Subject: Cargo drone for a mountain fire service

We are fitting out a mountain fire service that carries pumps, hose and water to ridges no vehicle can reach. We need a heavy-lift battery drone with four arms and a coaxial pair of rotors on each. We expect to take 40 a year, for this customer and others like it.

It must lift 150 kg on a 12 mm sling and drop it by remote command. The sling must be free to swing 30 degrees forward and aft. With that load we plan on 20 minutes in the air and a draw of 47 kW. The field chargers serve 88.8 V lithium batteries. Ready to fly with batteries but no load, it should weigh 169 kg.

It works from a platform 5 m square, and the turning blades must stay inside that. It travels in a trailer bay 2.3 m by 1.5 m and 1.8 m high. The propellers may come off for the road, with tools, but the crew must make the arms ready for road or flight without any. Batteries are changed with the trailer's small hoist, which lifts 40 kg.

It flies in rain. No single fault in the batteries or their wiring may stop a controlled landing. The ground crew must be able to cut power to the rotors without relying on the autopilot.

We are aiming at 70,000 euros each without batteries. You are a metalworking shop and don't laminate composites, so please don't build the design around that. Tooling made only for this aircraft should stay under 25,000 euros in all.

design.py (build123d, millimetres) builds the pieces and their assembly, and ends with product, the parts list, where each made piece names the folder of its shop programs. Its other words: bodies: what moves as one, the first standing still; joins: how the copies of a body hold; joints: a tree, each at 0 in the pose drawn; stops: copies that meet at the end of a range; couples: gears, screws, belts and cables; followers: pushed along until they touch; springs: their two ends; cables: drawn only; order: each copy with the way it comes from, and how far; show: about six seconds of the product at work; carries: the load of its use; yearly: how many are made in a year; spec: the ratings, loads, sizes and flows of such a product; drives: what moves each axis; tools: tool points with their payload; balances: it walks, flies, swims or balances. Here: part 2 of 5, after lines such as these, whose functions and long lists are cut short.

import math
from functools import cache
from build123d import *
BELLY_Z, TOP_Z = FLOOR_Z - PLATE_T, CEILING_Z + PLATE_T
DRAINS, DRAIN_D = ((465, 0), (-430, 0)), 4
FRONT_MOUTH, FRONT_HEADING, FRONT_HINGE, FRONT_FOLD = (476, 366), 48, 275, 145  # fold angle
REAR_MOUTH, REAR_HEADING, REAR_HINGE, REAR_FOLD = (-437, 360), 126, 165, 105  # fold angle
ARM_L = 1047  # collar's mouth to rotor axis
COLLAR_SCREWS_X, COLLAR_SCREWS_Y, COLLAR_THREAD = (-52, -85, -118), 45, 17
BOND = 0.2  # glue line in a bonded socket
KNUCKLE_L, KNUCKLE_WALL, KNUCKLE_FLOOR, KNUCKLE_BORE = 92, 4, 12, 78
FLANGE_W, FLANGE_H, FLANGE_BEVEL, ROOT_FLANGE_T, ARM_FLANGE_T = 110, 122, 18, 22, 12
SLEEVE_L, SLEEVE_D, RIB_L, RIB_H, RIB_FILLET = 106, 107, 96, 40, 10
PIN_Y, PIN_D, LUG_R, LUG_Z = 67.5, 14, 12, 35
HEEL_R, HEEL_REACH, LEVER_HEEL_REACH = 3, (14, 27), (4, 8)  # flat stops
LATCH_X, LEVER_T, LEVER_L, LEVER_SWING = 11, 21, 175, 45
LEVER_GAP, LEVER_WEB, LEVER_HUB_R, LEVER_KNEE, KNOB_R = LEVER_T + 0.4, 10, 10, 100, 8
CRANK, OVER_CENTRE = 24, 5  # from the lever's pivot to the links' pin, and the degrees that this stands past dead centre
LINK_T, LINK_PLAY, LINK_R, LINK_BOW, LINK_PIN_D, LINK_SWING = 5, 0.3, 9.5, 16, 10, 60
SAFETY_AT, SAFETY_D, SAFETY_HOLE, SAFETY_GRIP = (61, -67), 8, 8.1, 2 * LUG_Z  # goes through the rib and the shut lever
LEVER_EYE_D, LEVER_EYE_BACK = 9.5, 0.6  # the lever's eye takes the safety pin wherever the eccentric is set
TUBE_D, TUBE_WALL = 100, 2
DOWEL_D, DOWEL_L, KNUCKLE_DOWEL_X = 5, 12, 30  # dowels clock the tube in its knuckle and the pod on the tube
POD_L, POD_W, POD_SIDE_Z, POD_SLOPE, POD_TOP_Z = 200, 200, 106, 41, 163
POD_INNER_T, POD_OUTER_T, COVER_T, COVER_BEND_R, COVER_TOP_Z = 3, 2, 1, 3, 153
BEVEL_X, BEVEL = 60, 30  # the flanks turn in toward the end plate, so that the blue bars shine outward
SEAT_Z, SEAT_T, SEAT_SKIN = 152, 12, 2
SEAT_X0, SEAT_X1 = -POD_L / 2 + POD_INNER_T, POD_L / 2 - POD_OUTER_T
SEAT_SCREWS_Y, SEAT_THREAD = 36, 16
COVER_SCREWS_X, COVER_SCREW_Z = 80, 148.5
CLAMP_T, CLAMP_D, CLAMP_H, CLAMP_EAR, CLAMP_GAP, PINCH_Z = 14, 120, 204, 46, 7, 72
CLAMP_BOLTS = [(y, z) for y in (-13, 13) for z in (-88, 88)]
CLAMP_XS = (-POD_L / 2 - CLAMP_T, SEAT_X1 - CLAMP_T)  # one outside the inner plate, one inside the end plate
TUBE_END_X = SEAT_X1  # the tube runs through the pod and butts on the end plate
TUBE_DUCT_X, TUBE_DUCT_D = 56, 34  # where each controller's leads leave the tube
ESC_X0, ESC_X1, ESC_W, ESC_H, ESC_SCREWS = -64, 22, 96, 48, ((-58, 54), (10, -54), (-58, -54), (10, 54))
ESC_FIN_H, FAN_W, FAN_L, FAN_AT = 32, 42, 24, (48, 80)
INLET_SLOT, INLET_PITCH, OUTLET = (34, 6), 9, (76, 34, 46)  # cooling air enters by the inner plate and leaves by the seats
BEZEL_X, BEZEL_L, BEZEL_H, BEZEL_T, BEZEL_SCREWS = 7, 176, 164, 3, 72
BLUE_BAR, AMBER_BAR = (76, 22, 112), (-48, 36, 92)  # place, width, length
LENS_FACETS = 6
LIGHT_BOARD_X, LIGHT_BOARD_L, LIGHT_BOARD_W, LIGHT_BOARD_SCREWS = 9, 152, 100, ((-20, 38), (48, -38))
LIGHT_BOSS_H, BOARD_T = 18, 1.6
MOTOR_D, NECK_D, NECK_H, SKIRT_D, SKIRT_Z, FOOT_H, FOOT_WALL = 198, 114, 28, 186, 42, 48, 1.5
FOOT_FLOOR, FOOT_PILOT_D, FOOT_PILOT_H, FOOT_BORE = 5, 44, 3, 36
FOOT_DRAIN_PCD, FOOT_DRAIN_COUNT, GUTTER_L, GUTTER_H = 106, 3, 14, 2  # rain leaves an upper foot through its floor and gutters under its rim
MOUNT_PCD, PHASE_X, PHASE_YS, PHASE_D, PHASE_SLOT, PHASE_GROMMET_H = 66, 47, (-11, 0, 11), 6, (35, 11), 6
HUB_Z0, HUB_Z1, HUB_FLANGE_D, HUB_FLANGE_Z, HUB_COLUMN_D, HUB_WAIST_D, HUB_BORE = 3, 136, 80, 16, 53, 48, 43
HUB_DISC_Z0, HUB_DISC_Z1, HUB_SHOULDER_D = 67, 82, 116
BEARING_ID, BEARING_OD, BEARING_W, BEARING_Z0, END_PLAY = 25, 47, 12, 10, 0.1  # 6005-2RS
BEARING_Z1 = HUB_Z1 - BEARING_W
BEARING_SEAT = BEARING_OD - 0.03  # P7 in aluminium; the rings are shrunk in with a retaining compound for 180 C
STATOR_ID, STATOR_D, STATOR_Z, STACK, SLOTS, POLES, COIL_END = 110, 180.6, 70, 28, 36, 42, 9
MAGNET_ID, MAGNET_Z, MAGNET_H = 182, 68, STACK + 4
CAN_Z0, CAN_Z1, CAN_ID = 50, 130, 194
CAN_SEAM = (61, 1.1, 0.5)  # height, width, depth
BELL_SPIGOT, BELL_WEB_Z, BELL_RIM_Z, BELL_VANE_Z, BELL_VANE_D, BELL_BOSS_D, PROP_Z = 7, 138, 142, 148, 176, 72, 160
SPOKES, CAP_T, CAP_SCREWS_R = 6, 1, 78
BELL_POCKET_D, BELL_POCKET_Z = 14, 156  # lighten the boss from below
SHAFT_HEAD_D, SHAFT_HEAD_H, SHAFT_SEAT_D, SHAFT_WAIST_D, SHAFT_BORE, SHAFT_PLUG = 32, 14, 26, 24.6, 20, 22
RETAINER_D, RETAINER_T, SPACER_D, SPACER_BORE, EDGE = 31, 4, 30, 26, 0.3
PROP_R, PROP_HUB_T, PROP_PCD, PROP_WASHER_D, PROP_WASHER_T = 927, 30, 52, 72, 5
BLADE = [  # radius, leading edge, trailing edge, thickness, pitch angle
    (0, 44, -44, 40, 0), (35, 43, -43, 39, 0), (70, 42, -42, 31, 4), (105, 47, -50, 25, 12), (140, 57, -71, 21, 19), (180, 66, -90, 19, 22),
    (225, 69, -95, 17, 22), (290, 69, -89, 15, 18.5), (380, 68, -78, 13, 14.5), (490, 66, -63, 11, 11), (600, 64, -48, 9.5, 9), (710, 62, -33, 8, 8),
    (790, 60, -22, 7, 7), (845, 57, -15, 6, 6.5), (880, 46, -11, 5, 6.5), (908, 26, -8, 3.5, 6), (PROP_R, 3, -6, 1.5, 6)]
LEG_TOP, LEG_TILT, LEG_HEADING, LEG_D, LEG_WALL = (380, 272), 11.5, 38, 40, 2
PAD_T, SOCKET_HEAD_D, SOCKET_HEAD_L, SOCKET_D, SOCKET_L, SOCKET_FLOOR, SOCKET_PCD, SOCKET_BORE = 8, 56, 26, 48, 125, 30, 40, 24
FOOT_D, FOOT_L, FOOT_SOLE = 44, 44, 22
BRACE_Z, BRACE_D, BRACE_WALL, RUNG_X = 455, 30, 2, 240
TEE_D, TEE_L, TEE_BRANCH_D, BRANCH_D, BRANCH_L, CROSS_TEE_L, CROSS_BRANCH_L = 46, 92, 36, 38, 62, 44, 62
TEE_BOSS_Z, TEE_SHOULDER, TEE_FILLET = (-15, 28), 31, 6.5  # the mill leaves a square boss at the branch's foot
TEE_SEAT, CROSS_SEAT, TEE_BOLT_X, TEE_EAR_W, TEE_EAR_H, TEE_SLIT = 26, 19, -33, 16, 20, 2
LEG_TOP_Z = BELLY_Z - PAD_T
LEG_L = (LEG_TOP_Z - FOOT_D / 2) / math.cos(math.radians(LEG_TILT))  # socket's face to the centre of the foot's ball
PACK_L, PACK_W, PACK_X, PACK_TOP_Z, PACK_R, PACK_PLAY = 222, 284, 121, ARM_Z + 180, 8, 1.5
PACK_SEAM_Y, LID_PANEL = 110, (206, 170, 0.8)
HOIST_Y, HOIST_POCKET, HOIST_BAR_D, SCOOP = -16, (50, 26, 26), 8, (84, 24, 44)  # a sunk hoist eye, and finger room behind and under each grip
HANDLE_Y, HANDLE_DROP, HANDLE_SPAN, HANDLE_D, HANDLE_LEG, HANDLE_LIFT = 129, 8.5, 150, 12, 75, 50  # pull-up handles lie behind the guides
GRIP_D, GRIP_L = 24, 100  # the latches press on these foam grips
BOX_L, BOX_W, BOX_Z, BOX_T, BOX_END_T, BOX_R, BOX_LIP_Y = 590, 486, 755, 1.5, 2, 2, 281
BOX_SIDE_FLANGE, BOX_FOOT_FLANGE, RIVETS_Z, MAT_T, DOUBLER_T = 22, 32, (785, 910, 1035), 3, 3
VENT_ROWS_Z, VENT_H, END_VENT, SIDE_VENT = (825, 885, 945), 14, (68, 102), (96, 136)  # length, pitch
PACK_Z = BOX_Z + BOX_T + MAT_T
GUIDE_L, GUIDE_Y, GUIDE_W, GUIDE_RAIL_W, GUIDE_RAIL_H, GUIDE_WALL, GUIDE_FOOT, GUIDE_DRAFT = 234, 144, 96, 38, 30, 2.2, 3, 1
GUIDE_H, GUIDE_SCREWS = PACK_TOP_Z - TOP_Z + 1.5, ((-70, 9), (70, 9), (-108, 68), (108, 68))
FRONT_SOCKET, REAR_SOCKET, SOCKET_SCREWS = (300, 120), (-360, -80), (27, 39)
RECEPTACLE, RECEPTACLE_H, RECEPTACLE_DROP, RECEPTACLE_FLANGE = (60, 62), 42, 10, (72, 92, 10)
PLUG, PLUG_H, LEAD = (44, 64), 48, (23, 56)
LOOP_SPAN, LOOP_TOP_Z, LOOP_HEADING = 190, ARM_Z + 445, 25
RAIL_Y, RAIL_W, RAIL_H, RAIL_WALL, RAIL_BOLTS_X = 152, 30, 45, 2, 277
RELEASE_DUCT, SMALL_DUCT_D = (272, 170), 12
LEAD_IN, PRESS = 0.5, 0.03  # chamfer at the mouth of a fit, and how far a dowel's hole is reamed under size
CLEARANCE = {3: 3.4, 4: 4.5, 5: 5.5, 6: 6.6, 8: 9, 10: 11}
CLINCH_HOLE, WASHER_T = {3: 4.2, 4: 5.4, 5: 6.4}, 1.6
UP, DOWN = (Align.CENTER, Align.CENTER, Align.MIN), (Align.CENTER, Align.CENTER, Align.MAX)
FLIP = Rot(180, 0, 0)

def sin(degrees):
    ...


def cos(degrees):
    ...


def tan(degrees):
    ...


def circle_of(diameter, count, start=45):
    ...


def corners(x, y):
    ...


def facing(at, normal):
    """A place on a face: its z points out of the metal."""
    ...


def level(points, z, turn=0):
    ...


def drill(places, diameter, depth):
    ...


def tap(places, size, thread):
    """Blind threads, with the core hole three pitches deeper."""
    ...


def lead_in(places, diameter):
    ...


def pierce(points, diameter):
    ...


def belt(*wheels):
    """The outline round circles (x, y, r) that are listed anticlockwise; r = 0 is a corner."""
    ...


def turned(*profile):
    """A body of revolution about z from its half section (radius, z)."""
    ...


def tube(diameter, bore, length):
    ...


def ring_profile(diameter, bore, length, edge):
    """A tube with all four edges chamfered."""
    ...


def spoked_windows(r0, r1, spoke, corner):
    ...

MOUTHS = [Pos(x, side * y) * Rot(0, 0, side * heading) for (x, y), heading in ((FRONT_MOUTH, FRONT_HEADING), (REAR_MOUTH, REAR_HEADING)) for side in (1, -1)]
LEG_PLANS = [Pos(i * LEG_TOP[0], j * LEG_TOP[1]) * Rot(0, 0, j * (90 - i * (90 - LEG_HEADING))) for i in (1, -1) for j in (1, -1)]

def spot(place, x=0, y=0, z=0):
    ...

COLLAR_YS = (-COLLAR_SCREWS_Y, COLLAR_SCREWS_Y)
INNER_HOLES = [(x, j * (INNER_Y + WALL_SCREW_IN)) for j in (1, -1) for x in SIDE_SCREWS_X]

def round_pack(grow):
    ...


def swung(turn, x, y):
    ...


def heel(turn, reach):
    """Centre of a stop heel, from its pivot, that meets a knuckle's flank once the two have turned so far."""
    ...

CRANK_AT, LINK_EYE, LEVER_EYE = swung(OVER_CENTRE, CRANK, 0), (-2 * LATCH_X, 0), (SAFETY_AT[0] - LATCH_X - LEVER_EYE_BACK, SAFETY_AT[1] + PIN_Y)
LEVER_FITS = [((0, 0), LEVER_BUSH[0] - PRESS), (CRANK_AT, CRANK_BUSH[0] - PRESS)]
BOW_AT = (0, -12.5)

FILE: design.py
def lever_outline():
    """Shut, it lies on the knuckle's flank; open, its heels do."""
    flank, back, knee, knob = PIN_Y - FLANGE_W / 2, -LATCH_X, LEVER_KNEE, (LEVER_L - KNOB_R, -7)
    heels = [(*heel(LEVER_SWING + 180, reach), HEEL_R) for reach in LEVER_HEEL_REACH]
    with BuildSketch() as s:
        Polygon((CRANK, back), (knob[0], back), (knob[0], back + 8), (knee, back + 10), (knee - 36, flank), (CRANK, flank), align=None)
        add(belt((0, 0, LATCH_X), (CRANK, back, 0), (CRANK, flank, 0)))
        add(belt((0, 0, LATCH_X), *heels))
        with Locations(knob):
            Circle(KNOB_R)
        fillet([v for v in s.vertices() if knee - 40 < v.X < knob[0]], 6)
    return s.sketch


def link_room():
    """Both faces of the lever are sunk here, round its hub; the slanted edge stops the links when they are swung out."""
    x, y = CRANK_AT[0] - BOW_AT[0], CRANK_AT[1] - BOW_AT[1]
    edge = math.degrees(math.atan2(y, x) + math.asin((LINK_BOW - LINK_R) / math.hypot(x, y))) + LINK_SWING
    near, far = (Vector(CRANK_AT) + Vector(swung(edge, -along, -LINK_R)) for along in (4, 20))
    with BuildSketch() as s:
        Polygon((-2 * LATCH_X, far.Y), far, near, (near.X, 2 * LATCH_X), (-2 * LATCH_X, 2 * LATCH_X), align=None)
        Circle(LEVER_HUB_R, mode=Mode.SUBTRACT)
    return s.sketch


def make_latch_lever():
    with BuildPart() as p:
        extrude(lever_outline(), LEVER_T / 2, both=True)
        for k in (1, -1):
            extrude(Plane.XY.offset(k * LEVER_WEB / 2) * link_room(), k * LEVER_T, mode=Mode.SUBTRACT)
        for (at, diameter), thickness in zip([*LEVER_FITS, (LEVER_EYE, LEVER_EYE_D)], (LEVER_T, LEVER_WEB, LEVER_T)):
            drill([(*at, LEVER_T / 2)], diameter, LEVER_T)
            lead_in([(*at, thickness / 2), Pos(*at, -thickness / 2) * FLIP], diameter)
    return p.part


LINK_FITS = [(LINK_EYE, LINK_PIN_D), (CRANK_AT, LINK_PIN_D - PRESS)]


def make_latch_link():
    """Bows round the lever's hub: 650 MPa at 10 kN, in plate that yields at 1,200."""
    gap = LEVER_HUB_R + 0.5
    with BuildPart() as p:
        with BuildSketch() as s:
            add(belt((*LINK_EYE, LINK_R), (*BOW_AT, LINK_BOW), (*CRANK_AT, LINK_R)))
            Circle(gap, mode=Mode.SUBTRACT)
            Polygon((-gap, 0), (gap, 0), (CRANK_AT[0] - 6, 2 * LINK_R), (LINK_EYE[0] + 6, 2 * LINK_R), align=None, mode=Mode.SUBTRACT)
            fillet([v for v in s.vertices() if v.Y > 1 and LINK_EYE[0] + 1 < v.X < CRANK_AT[0] - 2], 4)
        extrude(amount=LINK_T)
        for at, diameter in LINK_FITS:
            drill([(*at, LINK_T)], diameter, LINK_T)
            lead_in([(*at, LINK_T)], diameter)
    return p.part


def ball_lock_pin(d, grip):
    r, tip = d / 2 - 0.02, -grip - 8
    return turned((0, tip), (r - 1, tip), (r, tip + 2), (r, 0), (d / 2 + 2, 0), (d / 2 + 2, 6), (9, 9), (9, 13), (4, 13), (4, 16), (0, 16))


def make_safety_pin():
    return ball_lock_pin(SAFETY_D, SAFETY_GRIP)


def make_link_pin():
    return ball_lock_pin(LINK_PIN_D, RIB_H)


def make_pin_keeper():
    """Parks the safety pin while a front arm is swung; z is square to the knuckle's flank."""
    with BuildPart() as p:
        with BuildSketch():
            RectangleRounded(36, 20, 4)
        extrude(amount=4)
        with BuildSketch(Plane.XZ):
            with Locations((-8, 10)):
                Circle(8)
            with Locations((-8, 6)):
                Rectangle(16, 8)
            with Locations((11, 6)):
                RectangleRounded(8, 10, 2)
            pierce([(-8, 11)], SAFETY_D + 0.4)
        extrude(amount=8, both=True)
    return p.part


def arm_tube(hinge):
    """Its maker drills it in one holding: a hole for the knuckle's dowel, holes and notches for the clamps' dowels, and two cable ways."""
    axis = ARM_L - hinge - KNUCKLE_FLOOR
    length, hole = axis + TUBE_END_X, DOWEL_D + 0.1
    inner, outer = (axis + x + CLAMP_T / 2 for x in CLAMP_XS)
    with BuildPart() as p:
        add(tube(TUBE_D, TUBE_D - 2 * TUBE_WALL, length))
        drill([facing((i * TUBE_D / 2, 0, z), (i, 0, 0)) for i, z in ((-1, KNUCKLE_DOWEL_X - KNUCKLE_FLOOR), (-1, inner), (1, inner))], hole, 5)
        with BuildSketch(Plane.YZ):
            with Locations((0, length)):
                SlotCenterToCenter(2 * (length - outer + 1), hole, rotation=90)
        extrude(amount=TUBE_D, both=True, mode=Mode.SUBTRACT)
        drill([facing((0, TUBE_D, axis + TUBE_DUCT_X), (0, 1, 0))], TUBE_DUCT_D, 2 * TUBE_D)
    return p.part


def make_tube_grommet():
    """Follows the tube's wall; the tube's axis is x."""
    skin = lambda grow: Rot(0, 90, 0) * Pos(0, 0, -TUBE_D / 2) * tube(TUBE_D + 2 * grow, TUBE_D - 2 * TUBE_WALL - 2 * grow, TUBE_D)
    with BuildPart() as p:
        add(tube(TUBE_DUCT_D + 4, TUBE_DUCT_D - 6, TUBE_D))
        add(skin(2), mode=Mode.INTERSECT)
        add(skin(0) & tube(TUBE_DUCT_D + 10, TUBE_DUCT_D + 0.3, TUBE_D), mode=Mode.SUBTRACT)
    return p.part


def make_front_arm_tube():
    return arm_tube(FRONT_HINGE)


def make_rear_arm_tube():
    return arm_tube(REAR_HINGE)


# ================================================================ Pods: the origin is where the rotor axis crosses the arm's
def shoulder_y(z, inset=0):
    """Half the pod's width at a height on its sloping shoulder, so far under the skin."""
    return POD_W / 2 - (z - POD_SIDE_Z) * tan(POD_SLOPE) - inset / cos(POD_SLOPE)


def pod_plate(width):
    side_z = POD_SIDE_Z + (POD_W - width) / 2 / tan(POD_SLOPE)
    half = [(width / 2, side_z), (shoulder_y(POD_TOP_Z), POD_TOP_Z)]
    with BuildSketch() as s:
        Polygon(*half, *[(-y, z) for y, z in half[::-1]], *[(-y, -z) for y, z in half], *[(y, -z) for y, z in half[::-1]], align=None)
        fillet([v for v in s.vertices() if abs(v.Y) > side_z + 1], 30)
        fillet([v for v in s.vertices() if abs(v.X) > width / 2 - 0.01], COVER_BEND_R + COVER_T)
        pierce(corners(SEAT_SCREWS_Y, SEAT_Z - SEAT_T / 2) + CLAMP_BOLTS, CLEARANCE[6])
    return s.sketch


def make_pod_inner_plate():
    with BuildPart() as p:
        with BuildSketch():
            add(pod_plate(POD_W))
            pierce([(0, 0)], TUBE_D + 1)
            with Locations(*corners(*FAN_AT)):
                with GridLocations(0, INLET_PITCH, 1, 4):
                    SlotOverall(*INLET_SLOT, mode=Mode.SUBTRACT)
        extrude(amount=POD_INNER_T)
    return p.part


def make_pod_end_plate():
    with BuildPart() as p:
        extrude(pod_plate(POD_W - 2 * (SEAT_X1 - BEVEL_X) * tan(BEVEL)), POD_OUTER_T)
    return p.part


PINCH = facing((-CLAMP_EAR / 2, PINCH_Z, CLAMP_T / 2), (-1, 0, 0))
CLAMP_DOWELS = [facing((i * CLAMP_D / 2, 0, CLAMP_T / 2), (i, 0, 0)) for i in (1, -1)]


def clamp_outline():
    with BuildSketch() as s:
        Circle(CLAMP_D / 2)
        RectangleRounded(CLAMP_EAR, CLAMP_H, 12)
        fillet([v for v in s.vertices() if abs(abs(v.X) - CLAMP_EAR / 2) < 0.01 and abs(v.Y) < CLAMP_D / 2], 12)
    return s.sketch


def make_tube_clamp():
    """Its screw takes 3 N m, which only shuts the play, before the four bolts are tightened; the dowels carry torque and end load."""
    with BuildPart() as p:
        extrude(clamp_outline(), CLAMP_T)
        drill([(0, 0, CLAMP_T)], TUBE_D, CLAMP_T)
        lead_in([Pos(0, 0, CLAMP_T), FLIP], TUBE_D)
        Box(CLAMP_GAP, CLAMP_H, CLAMP_T, align=(Align.CENTER, Align.MIN, Align.MIN), mode=Mode.SUBTRACT)
        drill(level(CLAMP_BOLTS, CLAMP_T), CLEARANCE[6], CLAMP_T)
        drill([PINCH], CLEARANCE[6], CLAMP_EAR / 2)
        drill([PINCH], 6, CLAMP_EAR)
        drill(CLAMP_DOWELS, DOWEL_D - PRESS, DOWEL_L)
        lead_in(CLAMP_DOWELS, DOWEL_D - PRESS)
    return p.part


SEAT_END_TAPS = [facing((x, j * SEAT_SCREWS_Y, -SEAT_T / 2), (math.copysign(1, x), 0, 0)) for x in (SEAT_X0, SEAT_X1) for j in (1, -1)]
SEAT_SIDE_TAPS = [facing((x, j * shoulder_y(COVER_SCREW_Z, COVER_T), COVER_SCREW_Z - SEAT_Z), (0, j * cos(POD_SLOPE), sin(POD_SLOPE))) for x, j in corners(COVER_SCREWS_X, 1)]
SEAT_SIDE_THREAD, ESC_THREAD, SEAT_LAND, SEAT_COUNTERBORE = 8, 7.5, 2, (11, 6.5)


SEAT_TOP_Y, SEAT_LOW_Y = shoulder_y(SEAT_Z, COVER_T), shoulder_y(SEAT_Z - SEAT_T + SEAT_LAND, COVER_T)


def seat_pockets():
    with BuildSketch() as s:
        for x, y, length, width in ((-65, 0, 54, 58), (-24, 45, 52, 22), (-24, -45, 52, 22), (45, 44, 54, 24), (45, -44, 54, 24)):
            with Locations((x, y)):
                RectangleRounded(length, width, 6)
    return s.sketch


def air_outlet():
    with BuildSketch() as s:
        with Locations((OUTLET[0], 0)):
            RectangleRounded(*OUTLET[1:], 6)
    return s.sketch


def phase_slot():
    with BuildSketch() as s:
        with Locations((PHASE_X, 0)):
            SlotOverall(*PHASE_SLOT, rotation=90)
    return s.sketch


def make_phase_grommet():
    with BuildPart() as p:
        with BuildSketch():
            SlotOverall(PHASE_SLOT[0] + 0.6, PHASE_SLOT[1] + 0.4, rotation=90)
            pierce([(0, y) for y in PHASE_YS], PHASE_D)
        extrude(amount=PHASE_GROMMET_H)
    return p.part


def make_motor_seat():
    top, low = SEAT_TOP_Y, SEAT_LOW_Y
    with BuildPart() as p:
        with BuildSketch(Plane.YZ.offset(SEAT_X0)):
            Polygon((low, -SEAT_T), (low, SEAT_LAND - SEAT_T), (top, 0), (-top, 0), (-low, SEAT_LAND - SEAT_T), (-low, -SEAT_T), align=None)
        extrude(amount=SEAT_X1 - SEAT_X0)
        extrude(Plane.XY.offset(-SEAT_T) * seat_pockets(), SEAT_T - SEAT_SKIN, mode=Mode.SUBTRACT)
        extrude(phase_slot() + air_outlet(), -SEAT_T, mode=Mode.SUBTRACT)
        drill([(0, 0, 0)], FOOT_PILOT_D, SEAT_T)
        lead_in([(0, 0, 0)], FOOT_PILOT_D)
        drill(circle_of(MOUNT_PCD, 4), CLEARANCE[6], SEAT_T)
        drill([Pos(x, y, -SEAT_T) * FLIP for x, y in circle_of(MOUNT_PCD, 4)], *SEAT_COUNTERBORE)
        tap([Pos(x, y, -SEAT_T) * FLIP for x, y in ESC_SCREWS], 4, ESC_THREAD)
        tap(SEAT_END_TAPS, 6, SEAT_THREAD)
        tap(SEAT_SIDE_TAPS, 4, SEAT_SIDE_THREAD)
    return p.part


def make_speed_controller():
    """Hangs from the seat's underside, z = 0; its terminals face +x. Two fans behind the inner plate's slots blow through its ducted fins."""
    middle, length, fan_x, fan_z = (ESC_X0 + ESC_X1) / 2, ESC_X1 - ESC_X0 - 6, SEAT_X0 + 1, FAN_AT[1] - SEAT_Z + SEAT_T
    fans = [facing((fan_x, j * FAN_AT[0], fan_z), (-1, 0, 0)) for j in (1, -1)]
    with BuildPart() as p:
        with BuildSketch():
            with Locations((middle, 0)):
                RectangleRounded(ESC_X1 - ESC_X0, ESC_W + 24, 4)
            pierce(ESC_SCREWS, CLEARANCE[4])
        extrude(amount=-4)
        with Locations((middle, 0, 0)):
            Box(length, ESC_W, ESC_H, align=DOWN)
        with Locations((middle - 2, 0, -ESC_H)):
            Box(length + 4, ESC_W, ESC_FIN_H, align=DOWN)
        with Locations(*fans):
            Box(FAN_W, FAN_W, FAN_L, align=DOWN)
        with Locations((fan_x + FAN_L + 4, 0, fan_z)):
            Box(8, 2 * FAN_AT[0] + FAN_W, FAN_W)
        with Locations(*[(middle, y, -ESC_H) for y in range(-45, 46, 3)]):
            Box(length, 2.2, ESC_FIN_H - 1, align=DOWN, mode=Mode.SUBTRACT)
        drill(fans, FAN_W - 4, 4)
        with Locations(*[facing((ESC_X1 - 3, y, z), (1, 0, 0)) for y, z in ESC_TERMINALS.values()]):
            Cylinder(4.8, 3, align=UP)
    return p.part


ESC_TERMINALS = {"U": (PHASE_YS[0], -24), "V": (PHASE_YS[1], -24), "W": (PHASE_YS[2], -24), "plus": (-10, -40), "minus": (10, -40), "signal": (-32, -40), "lamp": (38, -38)}
COVER_X0, COVER_X1 = SEAT_X0 + 0.4, SEAT_X1 - 0.4
COVER_WINDOW, COVER_RELIEF, COVER_SEAM = (-70, 52, 124), 3, 1.2  # from, to and height; the open corner where two bends meet, and the seam that runs from it
BLUE_S = 21.5  # the blue bar's middle, along the bevel from its crease
ON_BEVEL = Pos(BEVEL_X, 0) * Rot(0, BEVEL, 0)  # in the bezel's frame
LENSES = (ON_BEVEL * Pos(BLUE_S, 0), Pos(AMBER_BAR[0], 0))
FLANK = Pos(0, POD_W / 2) * Rot(-90, 0, 0)


def sheet_section(path, thickness, radius):
    """A bent strip: path is its face on the right-hand side, radius the inner radius of each bend."""
    points = [Vector(*at) for at in path]
    normals = [Vector(-(b - a).Y, (b - a).X).normalized() for a, b in zip(points, points[1:])]
    pairs = list(zip(normals[:1] + normals, normals + normals[-1:]))
    inner = [at + (m + n) * (thickness / (1 + m.dot(n))) for at, (m, n) in zip(points, pairs)]
    with BuildSketch() as s:
        Polygon(*points, *inner[::-1], align=None)
        for a, b, (m, n) in list(zip(points, inner, pairs))[1:-1]:
            for at, r in zip((a, b) if m.cross(n).Z > 0 else (b, a), (radius + thickness, radius)):
                fillet(s.vertices().sort_by_distance(at)[0], r)
    return s.sketch


def make_pod_cover():
    top, free, run = (shoulder_y(COVER_TOP_Z), COVER_TOP_Z), BEVEL_X - COVER_RELIEF, COVER_X1 - BEVEL_X
    slope, reach, low = (COVER_TOP_Z - POD_SIDE_Z) / cos(POD_SLOPE), run / cos(BEVEL), POD_SIDE_Z - COVER_RELIEF
    seam_on_shoulder = lambda x: (x, (x - BEVEL_X) * tan(BEVEL) / sin(POD_SLOPE) + COVER_SEAM)
    seam_on_bevel = lambda s: (s, POD_SIDE_Z + s * sin(BEVEL) / tan(POD_SLOPE) - COVER_SEAM)
    with BuildPart() as half:
        with BuildSketch(Plane((0, POD_W / 2, POD_SIDE_Z), x_dir=(1, 0, 0), z_dir=(0, -cos(POD_SLOPE), -sin(POD_SLOPE)))):
            start = seam_on_shoulder(BEVEL_X + COVER_RELIEF)
            Polygon((free, start[1]), start, seam_on_shoulder(COVER_X1), (COVER_X1, slope), (free, slope), align=None)
        extrude(amount=COVER_T)
    with BuildPart() as p:
        section = sheet_section([(top[0], -top[1]), (POD_W / 2, -POD_SIDE_Z), (POD_W / 2, POD_SIDE_Z), top], COVER_T, COVER_BEND_R)
        extrude(Plane.YZ.offset(COVER_X0) * section, free - COVER_X0, dir=(1, 0, 0))
        add([half.part, mirror(half.part, Plane.XY, mode=Mode.PRIVATE)])
        extrude(sheet_section([(COVER_X1, POD_W / 2 - run * tan(BEVEL)), (BEVEL_X, POD_W / 2), (free, POD_W / 2)], COVER_T, COVER_BEND_R), low, both=True)
        with BuildSketch(Plane(FLANK * ON_BEVEL)):
            ear = [seam_on_bevel(reach), seam_on_bevel(COVER_RELIEF)]
            Polygon(*[(s, -z) for s, z in ear[::-1]], *ear, align=None)
        extrude(amount=-COVER_T)
        with BuildSketch(Plane(FLANK * ON_BEVEL)):
            with Locations((BLUE_S, 0)):
                RectangleRounded(BLUE_BAR[1], BLUE_BAR[2] + 9, 4)
        extrude(amount=-COVER_T, mode=Mode.SUBTRACT)
        with BuildSketch(Plane(FLANK)):
            with Locations(((COVER_WINDOW[0] + COVER_WINDOW[1]) / 2, 0)):
                RectangleRounded(COVER_WINDOW[1] - COVER_WINDOW[0], COVER_WINDOW[2], 4)
            with Locations((BEZEL_X, BEZEL_SCREWS), (BEZEL_X, -BEZEL_SCREWS)):
                Circle(CLINCH_HOLE[4] / 2)
        extrude(amount=-COVER_T, mode=Mode.SUBTRACT)
        drill(COVER_HOLES, CLEARANCE[4], COVER_T)
    return p.part


COVER_HOLES = [facing((x, shoulder_y(COVER_SCREW_Z, COVER_T) + COVER_T * cos(POD_SLOPE), k * (COVER_SCREW_Z + COVER_T * sin(POD_SLOPE))), (0, cos(POD_SLOPE), k * sin(POD_SLOPE)))
               for x, k in corners(COVER_SCREWS_X, 1)]


def over_cover(low, high):
    """The layer between two heights over the cover's flank and bevel, in the bezel's frame."""
    line = lambda h: [(-POD_L, h), (BEVEL_X + h * tan(BEVEL / 2), h), (POD_L, h / cos(BEVEL) - (POD_L - BEVEL_X) * tan(BEVEL))]
    with BuildPart() as p:
        with BuildSketch(Plane.XZ):
            Polygon(*line(low), *line(high)[::-1], align=None)
        extrude(amount=BEZEL_H, both=True)
    return p.part


def make_light_bezel():
    """Lies on the cover, z outward."""
    with BuildPart() as p:
        with BuildSketch():
            with Locations((BEZEL_X, 0)):
                RectangleRounded(BEZEL_L, BEZEL_H, 16)
        extrude(amount=POD_W / 4, both=True)
        add(over_cover(0, BEZEL_T + 2), mode=Mode.INTERSECT)
        chamfer([edge for face in p.faces().filter_by(GeomType.PLANE) if face.normal_at().Z > 0.5 for edge in face.edges() if abs(edge.center().Y) > 1 or abs(edge.center().X - BEVEL_X) > 5], 1.5)
        with BuildSketch(mode=Mode.PRIVATE) as panel:
            with Locations((BEZEL_X, 0)):
                RectangleRounded(BEZEL_L - 10, 2 * BEZEL_SCREWS - 16, 8)
        add(extrude(panel.sketch, POD_W / 4, both=True, mode=Mode.PRIVATE) & over_cover(BEZEL_T - 0.5, BEZEL_T + 3), mode=Mode.SUBTRACT)
        for place, (_, width, length) in zip(LENSES, (BLUE_BAR, AMBER_BAR)):
            with BuildSketch(Plane(place)):
                RectangleRounded(width + 0.4, length + 0.4, 9.2)
            extrude(amount=BEZEL_T + 3, mode=Mode.SUBTRACT)
        with Locations(*LIGHT_BOARD_SCREWS, *[(x, -y) for x, y in LIGHT_BOARD_SCREWS]):
            Cylinder(3.5, LIGHT_BOSS_H, align=DOWN)
        drill([Pos(x, y, -LIGHT_BOSS_H) * FLIP for x, y in LIGHT_BOARD_SCREWS], 2.3, 9)
        drill([(BEZEL_X, j * BEZEL_SCREWS, BEZEL_T + 2) for j in (1, -1)], CLEARANCE[4], BEZEL_T + 2)
    return p.part


def lens(width, length):
    with BuildPart() as p:
        with BuildSketch():
            RectangleRounded(width, length, 9)
        extrude(amount=8)
        fillet(p.edges().group_by(Axis.Z)[-1], 4.5)
        with BuildSketch():
            RectangleRounded(width - 3, length + 8, 4)
        extrude(amount=-2)
        with BuildSketch(Plane.XY.offset(-2)):
            RectangleRounded(width - 7, length - 7, 5.5)
        extrude(amount=7, mode=Mode.SUBTRACT)
        with Locations((0, 0, 8)):
            with GridLocations(0, (length - 8) / LENS_FACETS, 1, LENS_FACETS - 1):
                Box(width, 1.5, 1.6, mode=Mode.SUBTRACT)
    return p.part


def make_blue_lens():
    return lens(BLUE_BAR[1], BLUE_BAR[2])


def make_amber_lens():
    return lens(AMBER_BAR[1], AMBER_BAR[2])


def make_light_board():
    with BuildPart() as p:
        with BuildSketch():
            with Locations((LIGHT_BOARD_X, 0)):
                RectangleRounded(LIGHT_BOARD_L, LIGHT_BOARD_W, 3)
            pierce(LIGHT_BOARD_SCREWS, 3.2)
        extrude(amount=BOARD_T)
    return p.part


# ================================================================ Motors: outer rotor, 36 slots and 42 poles, direct drive
def foot_profile():
    neck, skirt, w = NECK_D / 2, SKIRT_D / 2, FOOT_WALL
    pilot = FOOT_PILOT_D / 2 - 0.02
    return [(FOOT_BORE / 2, -FOOT_PILOT_H), (pilot - 0.5, -FOOT_PILOT_H), (pilot, 0.5 - FOOT_PILOT_H), (pilot, 0), (neck, 0), (neck, NECK_H), (skirt, SKIRT_Z), (skirt, FOOT_H),
            (skirt - w, FOOT_H), (skirt - w, SKIRT_Z + w), (neck - w, NECK_H + w), (neck - w, FOOT_FLOOR), (HUB_FLANGE_D / 2 + 0.5, FOOT_FLOOR), (HUB_FLANGE_D / 2, FOOT_FLOOR - 0.5),
            (HUB_FLANGE_D / 2, HUB_Z0), (FOOT_BORE / 2, HUB_Z0)]


FOOT_DRAINS = circle_of(FOOT_DRAIN_PCD, FOOT_DRAIN_COUNT, 180)


def foot_gutters():
    with BuildSketch() as s:
        with PolarLocations((FOOT_DRAIN_PCD + GUTTER_L) / 2, FOOT_DRAIN_COUNT, 180):
            SlotCenterToCenter(GUTTER_L, DRAIN_D)
    return s.sketch


def make_motor_foot():
    with BuildPart() as p:
        add(turned(*foot_profile()))
        drill([(x, y, FOOT_FLOOR) for x, y in circle_of(MOUNT_PCD, 4)], CLEARANCE[6], FOOT_FLOOR)
        extrude(phase_slot(), FOOT_FLOOR, mode=Mode.SUBTRACT)
        drill(level(FOOT_DRAINS, FOOT_FLOOR), DRAIN_D, FOOT_FLOOR)
        extrude(foot_gutters(), GUTTER_H, mode=Mode.SUBTRACT)
    return p.part


def hub_profile():
    seat, flange, column, disc = BEARING_SEAT / 2, HUB_FLANGE_D / 2 - 0.02, HUB_COLUMN_D / 2, STATOR_ID / 2 - 0.03
    low, high = BEARING_Z0 + BEARING_W + END_PLAY, BEARING_Z1
    return [(seat + 0.5, HUB_Z0), (flange - 0.5, HUB_Z0), (flange, HUB_Z0 + 0.5), (flange, HUB_FLANGE_Z), (column, HUB_FLANGE_Z), (column, HUB_DISC_Z0), (HUB_SHOULDER_D / 2, HUB_DISC_Z0),
            (HUB_SHOULDER_D / 2, STATOR_Z), (disc, STATOR_Z), (disc, HUB_DISC_Z1 - 1), (disc - 1, HUB_DISC_Z1), (column, HUB_DISC_Z1), (column, HUB_Z1),
            (seat + 0.5, HUB_Z1), (seat, HUB_Z1 - 0.5), (seat, high), (HUB_BORE / 2, high), (HUB_BORE / 2, low), (seat, low), (seat, HUB_Z0 + 0.5)]


HUB_WAIST = (HUB_DISC_Z1 + 4, BEARING_Z1 - 4)


def hub_windows():
    return spoked_windows(HUB_COLUMN_D / 2 + 3, STATOR_ID / 2 - 4, 5, 6.5)

def make_stator_hub():
    with BuildPart() as p:
        add(turned(*hub_profile()))
        with Locations((0, 0, HUB_WAIST[0])):
            add(tube(HUB_COLUMN_D + 1, HUB_WAIST_D, HUB_WAIST[1] - HUB_WAIST[0]), mode=Mode.SUBTRACT)
        extrude(Plane.XY.offset(HUB_DISC_Z0) * hub_windows(), HUB_DISC_Z1 - HUB_DISC_Z0, mode=Mode.SUBTRACT)
        drill([(x, y, HUB_FLANGE_Z) for x, y in circle_of(MOUNT_PCD, 4)], 6, HUB_FLANGE_Z - HUB_Z0)
    return p.part


YOKE_R, TOOTH_W, SHOE_R = STATOR_ID / 2 + 4.5, 5, STATOR_D / 2 - 2


@cache
def make_stator_core():
    with BuildPart() as p:
        with BuildSketch(Plane.XY.offset(STATOR_Z)):
            Circle(STATOR_D / 2)
            pierce([(0, 0)], STATOR_ID)
            half = lambda r: r * tan(180 / SLOTS) - TOOTH_W / 2
            with PolarLocations(0, SLOTS):
                Polygon((YOKE_R, -half(YOKE_R)), (SHOE_R, -half(SHOE_R)), (SHOE_R, half(SHOE_R)), (YOKE_R, half(YOKE_R)), align=None, mode=Mode.SUBTRACT)
        extrude(amount=STACK)
    return p.part


def make_stator_winding():
    """The coil ends over and under the stack, and the copper in the slots."""
    with BuildPart() as p:
        for z in (STATOR_Z - COIL_END, STATOR_Z + STACK):
            with BuildSketch(Plane.XY.offset(z)):
                Circle(SHOE_R)
                Circle(YOKE_R - 1, mode=Mode.SUBTRACT)
                with PolarLocations(SHOE_R - 9, SLOTS):
                    Rectangle(24, 1.2, mode=Mode.SUBTRACT)
            extrude(amount=COIL_END)
        with BuildSketch(Plane.XY.offset(STATOR_Z)):
            with PolarLocations(YOKE_R + 3, SLOTS):
                Rectangle(5, 4)
        extrude(amount=STACK)
    return p.part


def make_magnet_ring():
    with BuildPart() as p:
        with BuildSketch(Plane.XY.offset(MAGNET_Z)):
            Circle(CAN_ID / 2 - 0.05)
            pierce([(0, 0)], MAGNET_ID)
            with PolarLocations(MAGNET_ID / 2 + 1, POLES):
                Rectangle(4, 2, mode=Mode.SUBTRACT)
        extrude(amount=MAGNET_H)
    return p.part


def can_profile():
    r, bore = MOTOR_D / 2, CAN_ID / 2
    return [(bore - 1.5, CAN_Z0), (r - 2, CAN_Z0), (r, CAN_Z0 + 3), (r, CAN_Z1 - 0.5), (r - 0.5, CAN_Z1), (bore + 0.4, CAN_Z1), (bore, CAN_Z1 - 0.4), (bore, MAGNET_Z), (bore - 1.5, MAGNET_Z)]


def make_rotor_can():
    z, width, depth = CAN_SEAM
    with BuildPart() as p:
        add(turned(*can_profile()))
        with Locations((0, 0, z)):
            add(tube(MOTOR_D + 1, MOTOR_D - 2 * depth, width), mode=Mode.SUBTRACT)
    return p.part


def bell_profile():
    r, spigot, bore, low = MOTOR_D / 2, CAN_ID / 2 - 0.05, SHAFT_SEAT_D / 2 - 0.03, CAN_Z1 - BELL_SPIGOT
    return [(spigot - 3, low), (spigot - 0.5, low), (spigot, low + 1), (spigot, CAN_Z1), (r - 0.5, CAN_Z1), (r, CAN_Z1 + 0.5), (r, BELL_RIM_Z - 1), (r - 1, BELL_RIM_Z), (BELL_VANE_D / 2, BELL_RIM_Z),
            (BELL_VANE_D / 2, BELL_VANE_Z), (BELL_BOSS_D / 2, BELL_VANE_Z), (BELL_BOSS_D / 2, PROP_Z), (bore + 0.5, PROP_Z), (bore, PROP_Z - 0.5), (bore, HUB_Z1), (spigot - 3, HUB_Z1)]


BELL_LAND_D = 31
CAP_HOLES = circle_of(2 * CAP_SCREWS_R, 3, 0)


def bell_relief():
    with BuildSketch() as s:
        Circle(CAN_ID / 2 - 3.5)
        pierce([(0, 0)], BELL_LAND_D)
    return s.sketch


def bell_windows():
    return spoked_windows(BELL_BOSS_D / 2 + 3, CAN_ID / 2 - 4, 10, 7)


def make_rotor_bell():
    """Its spokes are the vanes of a fan that draws air through the coils and throws it out under the cap."""
    with BuildPart() as p:
        add(turned(*bell_profile()))
        extrude(Plane.XY.offset(HUB_Z1) * bell_relief(), BELL_WEB_Z - HUB_Z1, mode=Mode.SUBTRACT)
        extrude(Plane.XY.offset(BELL_WEB_Z) * bell_windows(), BELL_VANE_Z - BELL_WEB_Z, mode=Mode.SUBTRACT)
        drill([(x, y, PROP_Z) for x, y in circle_of(PROP_PCD, 4)], 8, PROP_Z - BELL_WEB_Z)
        drill(level(circle_of(PROP_PCD, 4, 0), BELL_POCKET_Z), BELL_POCKET_D, BELL_POCKET_Z - BELL_WEB_Z)
        drill([(x, y, BELL_VANE_Z) for x, y in CAP_HOLES], 4, BELL_VANE_Z - BELL_WEB_Z)
    return p.part


def make_rotor_cap():
    with BuildPart() as p:
        with BuildSketch():
            Circle(MOTOR_D / 2 + 1)
            pierce([(0, 0)], BELL_BOSS_D + 0.5)
            pierce(CAP_HOLES, CLEARANCE[4])
        extrude(amount=CAP_T)
    return p.part


SHAFT_Z0, SHAFT_Z1 = BEARING_Z0 + 0.5, PROP_Z + SHAFT_HEAD_H


def shaft_profile(stock=0):
    """The bearings' seats are ground to k5; stock is what the lathe leaves on them."""
    r, waist, seat, head = BEARING_ID / 2 + 0.003 + stock, SHAFT_WAIST_D / 2, SHAFT_SEAT_D / 2, SHAFT_HEAD_D / 2 - 0.03
    low, high, floor = BEARING_Z0 + BEARING_W + 1, BEARING_Z1 - 1, SHAFT_Z0 + SHAFT_PLUG
    return [(4, SHAFT_Z0), (r - 1 - stock, SHAFT_Z0), (r, SHAFT_Z0 + 1 + stock), (r, low - 5 * stock), (waist, low + 1), (waist, high - 1), (r, high + 5 * stock), (r, HUB_Z1 + 0.5 + 2 * stock),
            (seat, HUB_Z1 + 1.5), (seat, PROP_Z), (head, PROP_Z), (head, SHAFT_Z1 - 1), (head - 1, SHAFT_Z1), (SHAFT_BORE / 2, SHAFT_Z1),
            (SHAFT_BORE / 2, floor), (4, floor - (SHAFT_BORE / 2 - 4) / tan(70))]


def make_rotor_shaft():
    return turned(*shaft_profile())


SPACER_L = BEARING_Z1 - BEARING_Z0 - BEARING_W


def make_bearing_spacer():
    return turned(*ring_profile(SPACER_D, SPACER_BORE, SPACER_L, EDGE))


def make_shaft_retainer():
    return turned(*ring_profile(RETAINER_D, CLEARANCE[8], RETAINER_T, EDGE))


def make_bearing_inner_ring():
    return tube(32, BEARING_ID, BEARING_W)


def make_bearing_outer_ring():
    return tube(BEARING_OD, 32.6, BEARING_W)


def prop_washer_profile():
    r = PROP_WASHER_D / 2
    return [(0, 0), (r - 0.5, 0), (r, 0.5), (r, PROP_WASHER_T - 1.5), (r - 1.5, PROP_WASHER_T), (12, PROP_WASHER_T), (10, PROP_WASHER_T + 9), (7, PROP_WASHER_T + 12), (0, PROP_WASHER_T + 12)]


def make_propeller_washer():
    with BuildPart() as p:
        add(turned(*prop_washer_profile()))
        drill([(x, y, PROP_WASHER_T) for x, y in circle_of(PROP_PCD, 4)], CLEARANCE[8], PROP_WASHER_T)
    return p.part


def blade_section(r, lead, trail, thickness, pitch):
    """A cambered aerofoil that fills out to a rounded bar at the hub."""
    foil, chord = min(max(r - 35, 0) / 125, 1), lead - trail
    sides = []
    for side in (1, -1):
        points = []
        for k in range(11):
            s = (1 - cos(18 * k)) / 2
            wing = 5 * (0.2969 * s ** 0.5 - 0.126 * s - 0.3516 * s ** 2 + 0.2843 * s ** 3 - 0.1036 * s ** 4) + 0.08 * s * sin(18 * k)
            bar = 0.5 * abs(sin(18 * k)) ** 0.6
            y, z = lead - s * chord, (side * thickness * (foil * wing + (1 - foil) * bar) + foil * 0.12 * chord * s * (1 - s)) * (0 < k < 10)
            points.append(Vector(r, y * cos(pitch) - z * sin(pitch), y * sin(pitch) + z * cos(pitch)))
        sides.append(Edge.make_spline(points[::side], parameters=list(range(11))))
    return Wire(sides)


@cache
def make_propeller_ccw():
    with BuildPart() as p:
        blade = Solid.make_loft([blade_section(*row) for row in BLADE])
        add([blade, blade.rotate(Axis.Z, 180)])
        with Locations(Pos(0, 0, PROP_HUB_T / 2), Pos(0, 0, -PROP_HUB_T / 2) * FLIP):
            Box(180, 140, 10, align=UP, mode=Mode.SUBTRACT)
        Cylinder(PROP_WASHER_D / 2 + 1, PROP_HUB_T)
        drill([(0, 0, PROP_HUB_T / 2)], SHAFT_HEAD_D, PROP_HUB_T)
        drill([(x, y, PROP_HUB_T / 2) for x, y in circle_of(PROP_PCD, 4)], 8.5, PROP_HUB_T)
    return p.part


def make_propeller_cw():
    return mirror(make_propeller_ccw(), Plane.XZ)


# ================================================================ Landing gear
def leg_pad(corner):
    """Lies under a collar, in the collar's frame; the other side takes it turned over."""
    leg = MOUTHS[corner].inverse() * LEG_PLANS[corner]
    x, y, _ = spot(leg)
    near, far = COLLAR_SCREWS_X[1:]
    with BuildPart() as p:
        with BuildSketch():
            add(belt((near, -COLLAR_SCREWS_Y, 11), (near, COLLAR_SCREWS_Y, 11), (far, COLLAR_SCREWS_Y, 11), (x, y, SOCKET_HEAD_D / 2 + 3), (far, -COLLAR_SCREWS_Y, 11)))
            pierce([(u, v) for u in (near, far) for v in COLLAR_YS], CLEARANCE[8])
            pierce([spot(leg, *at)[:2] for at in circle_of(SOCKET_PCD, 4)], CLEARANCE[6])
            pierce([(x, y)], 16)
        extrude(amount=PAD_T / 2, both=True)
    return p.part


def make_front_leg_pad():
    return leg_pad(0)


def make_rear_leg_pad():
    return leg_pad(2)


SOCKET_FACE, SOCKET_RISE, SOCKET_THREAD = Rot(0, LEG_TILT, 0), 7, 14


def socket_profile():
    r, bore = SOCKET_D / 2, LEG_D / 2 + BOND / 2
    return [(bore + 0.5, -SOCKET_L), (r - 1, -SOCKET_L), (r, 1 - SOCKET_L), (r, -SOCKET_HEAD_L - 24), (SOCKET_HEAD_D / 2, -SOCKET_HEAD_L), (SOCKET_HEAD_D / 2, SOCKET_RISE),
            (SOCKET_BORE / 2, SOCKET_RISE), (SOCKET_BORE / 2, -SOCKET_FLOOR), (bore, -SOCKET_FLOOR), (bore, 0.5 - SOCKET_L)]


def make_leg_socket():
    with BuildPart() as p:
        add(turned(*socket_profile()))
        split(bisect_by=Plane(SOCKET_FACE), keep=Keep.BOTTOM)
        tap([SOCKET_FACE * Pos(x, y) for x, y in circle_of(SOCKET_PCD, 4)], 6, SOCKET_THREAD)
    return p.part


def make_leg_tube():
    return tube(LEG_D, LEG_D - 2 * LEG_WALL, LEG_L - SOCKET_FLOOR)


def make_rubber_foot():
    with BuildPart() as p:
        with BuildSketch(Plane.XZ):
            with BuildLine():
                Polyline((0, -FOOT_D / 2), (0, 0), (LEG_D / 2 - 0.6, 0), (LEG_D / 2 - 0.6, FOOT_L - FOOT_SOLE), (FOOT_D / 2, FOOT_L - FOOT_SOLE), (FOOT_D / 2, 0))
                CenterArc((0, 0), FOOT_D / 2, 0, -90)
            make_face()
        revolve(axis=Axis.Z)
    return p.part


BRACE_DROP = (LEG_TOP_Z - BRACE_Z) / cos(LEG_TILT)
BRACE_X, BRACE_Y = (top + BRACE_DROP * sin(LEG_TILT) * f(LEG_HEADING) for top, f in zip(LEG_TOP, (cos, sin)))
BRANCH_RISE = math.degrees(math.asin(sin(LEG_TILT) * cos(LEG_HEADING)))


def make_side_brace():
    return tube(BRACE_D, BRACE_D - 2 * BRACE_WALL, 2 * (BRACE_X - TEE_SEAT))


def make_cross_brace():
    return tube(BRACE_D, BRACE_D - 2 * BRACE_WALL, 2 * (BRACE_Y - CROSS_SEAT))


TEE_BRANCH = facing((0, 0, 0), (cos(BRANCH_RISE), 0, sin(BRANCH_RISE)))
TEE_EAR_X, TEE_BLANK_X = TEE_BOLT_X - 7, BRANCH_L + 4


def tee_plan(boss, ear):
    """The sleeve seen along the leg, with the block that the branch is cut from, the ear, or both."""
    with BuildSketch() as s:
        Circle(TEE_D / 2)
        if boss:
            Rectangle(TEE_BLANK_X, BRANCH_D, align=(Align.MIN, Align.CENTER))
        if ear:
            Rectangle(-TEE_EAR_X, TEE_EAR_W, align=(Align.MAX, Align.CENTER))
        fillet([v for v in s.vertices() if abs(math.hypot(v.X, v.Y) - TEE_D / 2) < 0.01 and abs(v.Y) > 1], TEE_FILLET)
    return s.sketch


def make_leg_tee():
    with BuildPart() as p:
        extrude(Plane.XY.offset(TEE_BOSS_Z[0]) * tee_plan(True, False), TEE_BOSS_Z[1] - TEE_BOSS_Z[0])
        split(bisect_by=Plane(TEE_BRANCH * Pos(0, 0, TEE_SHOULDER)), keep=Keep.BOTTOM)
        extrude(tee_plan(False, True), TEE_EAR_H / 2, both=True)
        with Locations((0, 0, -TEE_L / 2)):
            add(turned(*ring_profile(TEE_D, LEG_D, TEE_L, LEAD_IN)))
        with Locations(TEE_BRANCH):
            Cylinder(TEE_BRANCH_D / 2, BRANCH_L, align=UP)
        Cylinder(LEG_D / 2, TEE_L, mode=Mode.SUBTRACT)
        Box(50, TEE_SLIT, TEE_L, align=(Align.MAX, Align.CENTER, Align.CENTER), mode=Mode.SUBTRACT)
        drill([TEE_BRANCH * Pos(0, 0, BRANCH_L)], BRACE_D + 2 * BOND, BRANCH_L - TEE_SEAT)
        lead_in([TEE_BRANCH * Pos(0, 0, BRANCH_L)], BRACE_D + 2 * BOND)
        drill([facing((TEE_BOLT_X, TEE_EAR_W / 2, 0), (0, 1, 0))], CLEARANCE[5], TEE_EAR_W)
    return p.part


def make_brace_tee():
    branch = facing((0, 0, 0), (1, 0, 0))
    with BuildPart() as p:
        Cylinder(BRANCH_D / 2 + 0.5, CROSS_TEE_L)
        with Locations(branch):
            Cylinder(BRANCH_D / 2, CROSS_BRANCH_L, align=UP)
        Cylinder(BRACE_D / 2 + BOND, CROSS_TEE_L, mode=Mode.SUBTRACT)
        drill([branch * Pos(0, 0, CROSS_BRANCH_L)], BRACE_D + 2 * BOND, CROSS_BRANCH_L - CROSS_SEAT)
    return p.part


# ================================================================ Battery box, batteries and payload gear
BOX_H = BELLY_Z - BOX_Z
RIVET_X = BOX_L / 2 - BOX_SIDE_FLANGE + 9
BOX_DUCT = (RAIL_BOLTS_X, 85)
MAT_WINDOW = (PACK_L - 70, PACK_W - 80, 10)


def vents(length, pitch):
    with BuildSketch() as s:
        with Locations(*[((k - 1.5) * pitch, z - BOX_Z) for k in range(4) for z in VENT_ROWS_Z]):
            SlotOverall(length, VENT_H)
    return s.sketch


def make_battery_box():
    w, h = BOX_W / 2, BOX_H - BOX_T
    with BuildPart() as p:
        section = sheet_section([(-BOX_LIP_Y, h), (-w, h), (-w, 0), (w, 0), (w, h), (BOX_LIP_Y, h)], BOX_T, BOX_R)
        extrude(Plane.YZ * section, BOX_L / 2, both=True)
        with BuildSketch(Plane.XZ):
            add(vents(*SIDE_VENT))
            with Locations(*[(i * RIVET_X, z - BOX_Z) for i in (1, -1) for z in RIVETS_Z]):
                Circle(2.1)
        extrude(amount=w, both=True, mode=Mode.SUBTRACT)
        with BuildSketch():  # lightening, and air for the packs
            with Locations((PACK_X, 0), (-PACK_X, 0)):
                RectangleRounded(*MAT_WINDOW)
            with Locations(*corners(PACK_X, RAIL_Y + 46)):
                RectangleRounded(190, 46, 15)
        extrude(amount=BOX_T, mode=Mode.SUBTRACT)
        drill([(x, y, BOX_H) for x, y in INNER_HOLES], CLEARANCE[6], BOX_T)
        drill([(x, y, BOX_T) for x, y in corners(RAIL_BOLTS_X, RAIL_Y)], CLEARANCE[8], BOX_T)
        drill([(*BOX_DUCT, BOX_T)], SMALL_DUCT_D, BOX_T)
    return p.part


BOX_END_HALF, BOX_END_H, BOX_END_NOTCH = BOX_W / 2 - BOX_T, BOX_H - 1, 8


def make_box_end():
    """Its outer face is x = 0; z is taken from the box's underside."""
    with BuildPart() as p:
        sides = sheet_section([(-BOX_SIDE_FLANGE, -BOX_END_HALF), (0, -BOX_END_HALF), (0, BOX_END_HALF), (-BOX_SIDE_FLANGE, BOX_END_HALF)], BOX_END_T, BOX_R)
        extrude(Plane.XY.offset(BOX_T + BOX_END_NOTCH) * sides, BOX_END_H - BOX_T - BOX_END_NOTCH, dir=(0, 0, 1))
        foot = sheet_section([(-BOX_FOOT_FLANGE, BOX_T), (0, BOX_T), (0, BOX_T + BOX_END_NOTCH + 1)], BOX_END_T, BOX_R)
        extrude(Plane.XZ * foot, BOX_END_HALF - BOX_END_NOTCH, both=True)
        extrude(Plane.YZ * vents(*END_VENT), -BOX_END_T, mode=Mode.SUBTRACT)
        drill([facing((RIVET_X - BOX_L / 2, j * BOX_END_HALF, z - BOX_Z), (0, j, 0)) for j in (1, -1) for z in RIVETS_Z], 4.2, BOX_END_T)
        drill([(RAIL_BOLTS_X - BOX_L / 2, j * RAIL_Y, BOX_T + BOX_END_T) for j in (1, -1)], CLEARANCE[8], BOX_END_T)
        drill([(BOX_DUCT[0] - BOX_L / 2, BOX_DUCT[1], BOX_T + BOX_END_T)], SMALL_DUCT_D + 6, BOX_END_T)
    return p.part


def make_lip_bar():
    """Carries a lip of the box right up to its bend"""
    with BuildPart() as p:
        with BuildSketch():
            inside = BOX_W / 2 + BOX_R + 0.5
            with Locations((0, (inside + BOX_LIP_Y) / 2)):
                RectangleRounded(BOX_L - 40, BOX_LIP_Y - inside, 3)
            pierce([(x, y) for x, y in INNER_HOLES if y > 0], CLEARANCE[5] + 0.3)
        extrude(amount=DOUBLER_T)
    return p.part


def make_rail_plate():
    """Spreads a rail bolt's load along the bend of the box end's foot"""
    with BuildPart() as p:
        with BuildSketch():
            RectangleRounded(26, 90, 4)
            pierce([(0, 0)], CLEARANCE[8])
        extrude(amount=DOUBLER_T)
    return p.part


def make_battery_mat():
    with BuildPart() as p:
        with BuildSketch():
            RectangleRounded(PACK_L - 10, PACK_W - 4, 10)
            RectangleRounded(*MAT_WINDOW, mode=Mode.SUBTRACT)
        extrude(amount=MAT_T)
    return p.part


PACK_H = PACK_TOP_Z - PACK_Z
HANDLES = [Pos(0, j * HANDLE_Y, PACK_H - HANDLE_DROP) for j in (1, -1)]


def make_battery():
    with BuildPart() as p:
        extrude(round_pack(0), PACK_H)
        chamfer(p.edges().group_by(Axis.Z)[0], 4)
        fillet(p.edges().group_by(Axis.Z)[-1], 3)
        with BuildSketch(Plane.XY.offset(PACK_H)):
            with Locations((0, PACK_W / 2), (0, -PACK_W / 2)):
                RectangleRounded(HANDLE_SPAN + 2 * HANDLE_D, PACK_W - 2 * HANDLE_Y + GRIP_D + 2, 6)
        extrude(amount=-HANDLE_DROP - GRIP_D / 2, mode=Mode.SUBTRACT)
        with BuildSketch(Plane.XY.offset(PACK_H)):
            with Locations((0, PACK_W / 2), (0, -PACK_W / 2)):
                RectangleRounded(SCOOP[0], PACK_W - 2 * HANDLE_Y + GRIP_D + 2 + 2 * SCOOP[1], 10)
        extrude(amount=-SCOOP[2], mode=Mode.SUBTRACT)
        with BuildSketch(Plane.XY.offset(PACK_H)):
            RectangleRounded(*LID_PANEL[:2], 6)
            RectangleRounded(LID_PANEL[0] - 3, LID_PANEL[1] - 3, 4.5, mode=Mode.SUBTRACT)
        extrude(amount=-LID_PANEL[2], mode=Mode.SUBTRACT)
        with Locations(*corners(PACK_L / 2, PACK_SEAM_Y)):
            Box(2 * LID_PANEL[2], 1.5, PACK_H, align=UP, mode=Mode.SUBTRACT)
        with Locations((0, HOIST_Y, PACK_H)):
            Box(*HOIST_POCKET, align=DOWN, mode=Mode.SUBTRACT)
        with Locations(Pos(0, HOIST_Y, PACK_H - HOIST_BAR_D / 2 - 1) * Rot(90, 0, 0)):
            Cylinder(HOIST_BAR_D / 2, HOIST_POCKET[1])
        drill([handle * Pos(i * HANDLE_SPAN / 2, 0) for handle in HANDLES for i in (1, -1)], HANDLE_D + 0.2, HANDLE_LEG + 1)
    return p.part


def make_battery_handle():
    half = HANDLE_SPAN / 2
    with BuildPart() as p:
        with BuildLine(Plane.XZ) as path:
            FilletPolyline((-half, -HANDLE_LEG), (-half, 0), (half, 0), (half, -HANDLE_LEG), radius=GRIP_D / 2)
        with BuildSketch(Plane.XY.offset(-HANDLE_LEG)):
            with Locations((-half, 0)):
                Circle(HANDLE_D / 2)
        sweep(path=path.wire())
    return p.part


def make_handle_grip():
    return tube(GRIP_D, HANDLE_D, GRIP_L)


PLUG_Z = TOP_Z + RECEPTACLE_H


LOOP_BEND_Z = LOOP_TOP_Z - (LEAD[0] + LOOP_SPAN) / 2


def make_lead_sleeve():
    """Holds the battery's four cores and its data lead, from the plug at the origin over to the battery's lid."""
    start, end, bend, span = PLUG_Z + PLUG_H, PACK_TOP_Z, LOOP_BEND_Z, LOOP_SPAN
    with BuildPart() as p:
        with BuildLine(Plane.XZ) as path:
            Line((0, start), (0, bend))
            ThreePointArc((0, bend), (-span / 2, bend + span / 2), (-span, bend))
            Line((-span, bend), (-span, end))
        with BuildSketch(Plane.XY.offset(start)):
            RectangleRounded(*LEAD, 7)
            RectangleRounded(LEAD[0] - 5, LEAD[1] - 5, 4.5, mode=Mode.SUBTRACT)
        sweep(path=path.wire())
        with BuildSketch(Plane.XY.offset(end)):
            with Locations((-span, 0)):
                RectangleRounded(LEAD[0] + 10, LEAD[1] + 10, 6)
                RectangleRounded(LEAD[0] - 2, LEAD[1] - 2, 6, mode=Mode.SUBTRACT)
        extrude(amount=22)
    return p.part


def make_lead_grip():
    """A moulded sleeve on the lead's bend, by which the plug is pulled; the origin is the bend's centre."""
    with BuildPart() as p:
        with BuildSketch():
            with Locations((LOOP_SPAN / 2, 0)):
                RectangleRounded(LEAD[0] + 10, LEAD[1] + 12, 6)
                RectangleRounded(LEAD[0] + 0.2, LEAD[1] + 0.2, 7, mode=Mode.SUBTRACT)
        revolve(axis=Axis((0, 0, 0), (0, -1, 0)), revolution_arc=30)
    return p.part


def make_battery_plug():
    with BuildPart() as p:
        with BuildSketch():
            RectangleRounded(*PLUG, 6)
        extrude(amount=PLUG_H)
        chamfer(p.edges().group_by(Axis.Z)[-1], 2)
        with BuildSketch():
            RectangleRounded(PLUG[0] - 6, RECEPTACLE[1] - 10, 4)
        extrude(amount=-30)
    return p.part


def make_battery_socket():
    with BuildPart() as p:
        with BuildSketch(Plane.XY.offset(-RECEPTACLE_DROP)):
            RectangleRounded(*RECEPTACLE, 6)
        extrude(amount=RECEPTACLE_DROP + RECEPTACLE_H)
        with BuildSketch():
            RectangleRounded(*RECEPTACLE_FLANGE[:2], 6)
        extrude(amount=RECEPTACLE_FLANGE[2])
        with BuildSketch(Plane.XY.offset(RECEPTACLE_H)):
            RectangleRounded(PLUG[0] - 5.8, RECEPTACLE[1] - 9.8, 4)
        extrude(amount=-31, mode=Mode.SUBTRACT)
        drill(level(corners(*SOCKET_SCREWS), RECEPTACLE_FLANGE[2]), CLEARANCE[4], RECEPTACLE_FLANGE[2])
    return p.part


GUIDE_RAIL_Y, GUIDE_RIB_H, INSERT_HOLE = 70, 1.5, (7, 10.7)


def guide_foot():
    with BuildSketch() as s:
        Rectangle(GUIDE_L, GUIDE_W, align=(Align.CENTER, Align.MIN))
        fillet(s.vertices(), 7)
        with Locations((0, GUIDE_W + 1)):
            Trapezoid(122, 8, 30, rotation=180, mode=Mode.SUBTRACT)
    return s.sketch


def guide_plan():
    """The foot less a bay for each screw."""
    with BuildSketch() as s:
        add(guide_foot())
        for x, y in GUIDE_SCREWS:
            with Locations(Pos(x, 0) * Rot(0, 0, 90) if y < GUIDE_W / 2 else Pos(math.copysign(GUIDE_L / 2, x), y)):
                RectangleRounded(36, 22, 6, mode=Mode.SUBTRACT)
        fillet([v for v in s.vertices() if any(abs(math.dist((v.X, v.Y), at) - math.hypot(9, 11)) < 0.01 for at in GUIDE_SCREWS)], 6)
    return s.sketch


def guide_body(wall):
    """The skin, or so far inside it."""
    with BuildPart() as p:
        extrude(offset(guide_plan(), -wall, kind=Kind.INTERSECTION, mode=Mode.PRIVATE) if wall else guide_plan(), GUIDE_H - wall, dir=(0, 0, 1), taper=GUIDE_DRAFT)
        for z, length, width in ((GUIDE_H - wall, GUIDE_L - 46, GUIDE_RAIL_W), (GUIDE_H + GUIDE_RAIL_H - wall, GUIDE_L - 78, GUIDE_RAIL_W - 3)):
            with BuildSketch(Plane.XY.offset(z)):
                with Locations((0, GUIDE_RAIL_Y)):
                    RectangleRounded(length - 1.2 * wall, width - 2 * wall, 7 - wall)
        loft()
        with Locations(*[(x, GUIDE_RAIL_Y, GUIDE_H + GUIDE_RAIL_H - wall) for x in range(-48, 49, 24)]):
            Box(12 - 1.6 * wall, GUIDE_RAIL_W - 10 - 1.6 * wall, GUIDE_RIB_H, align=UP)
    return p.part
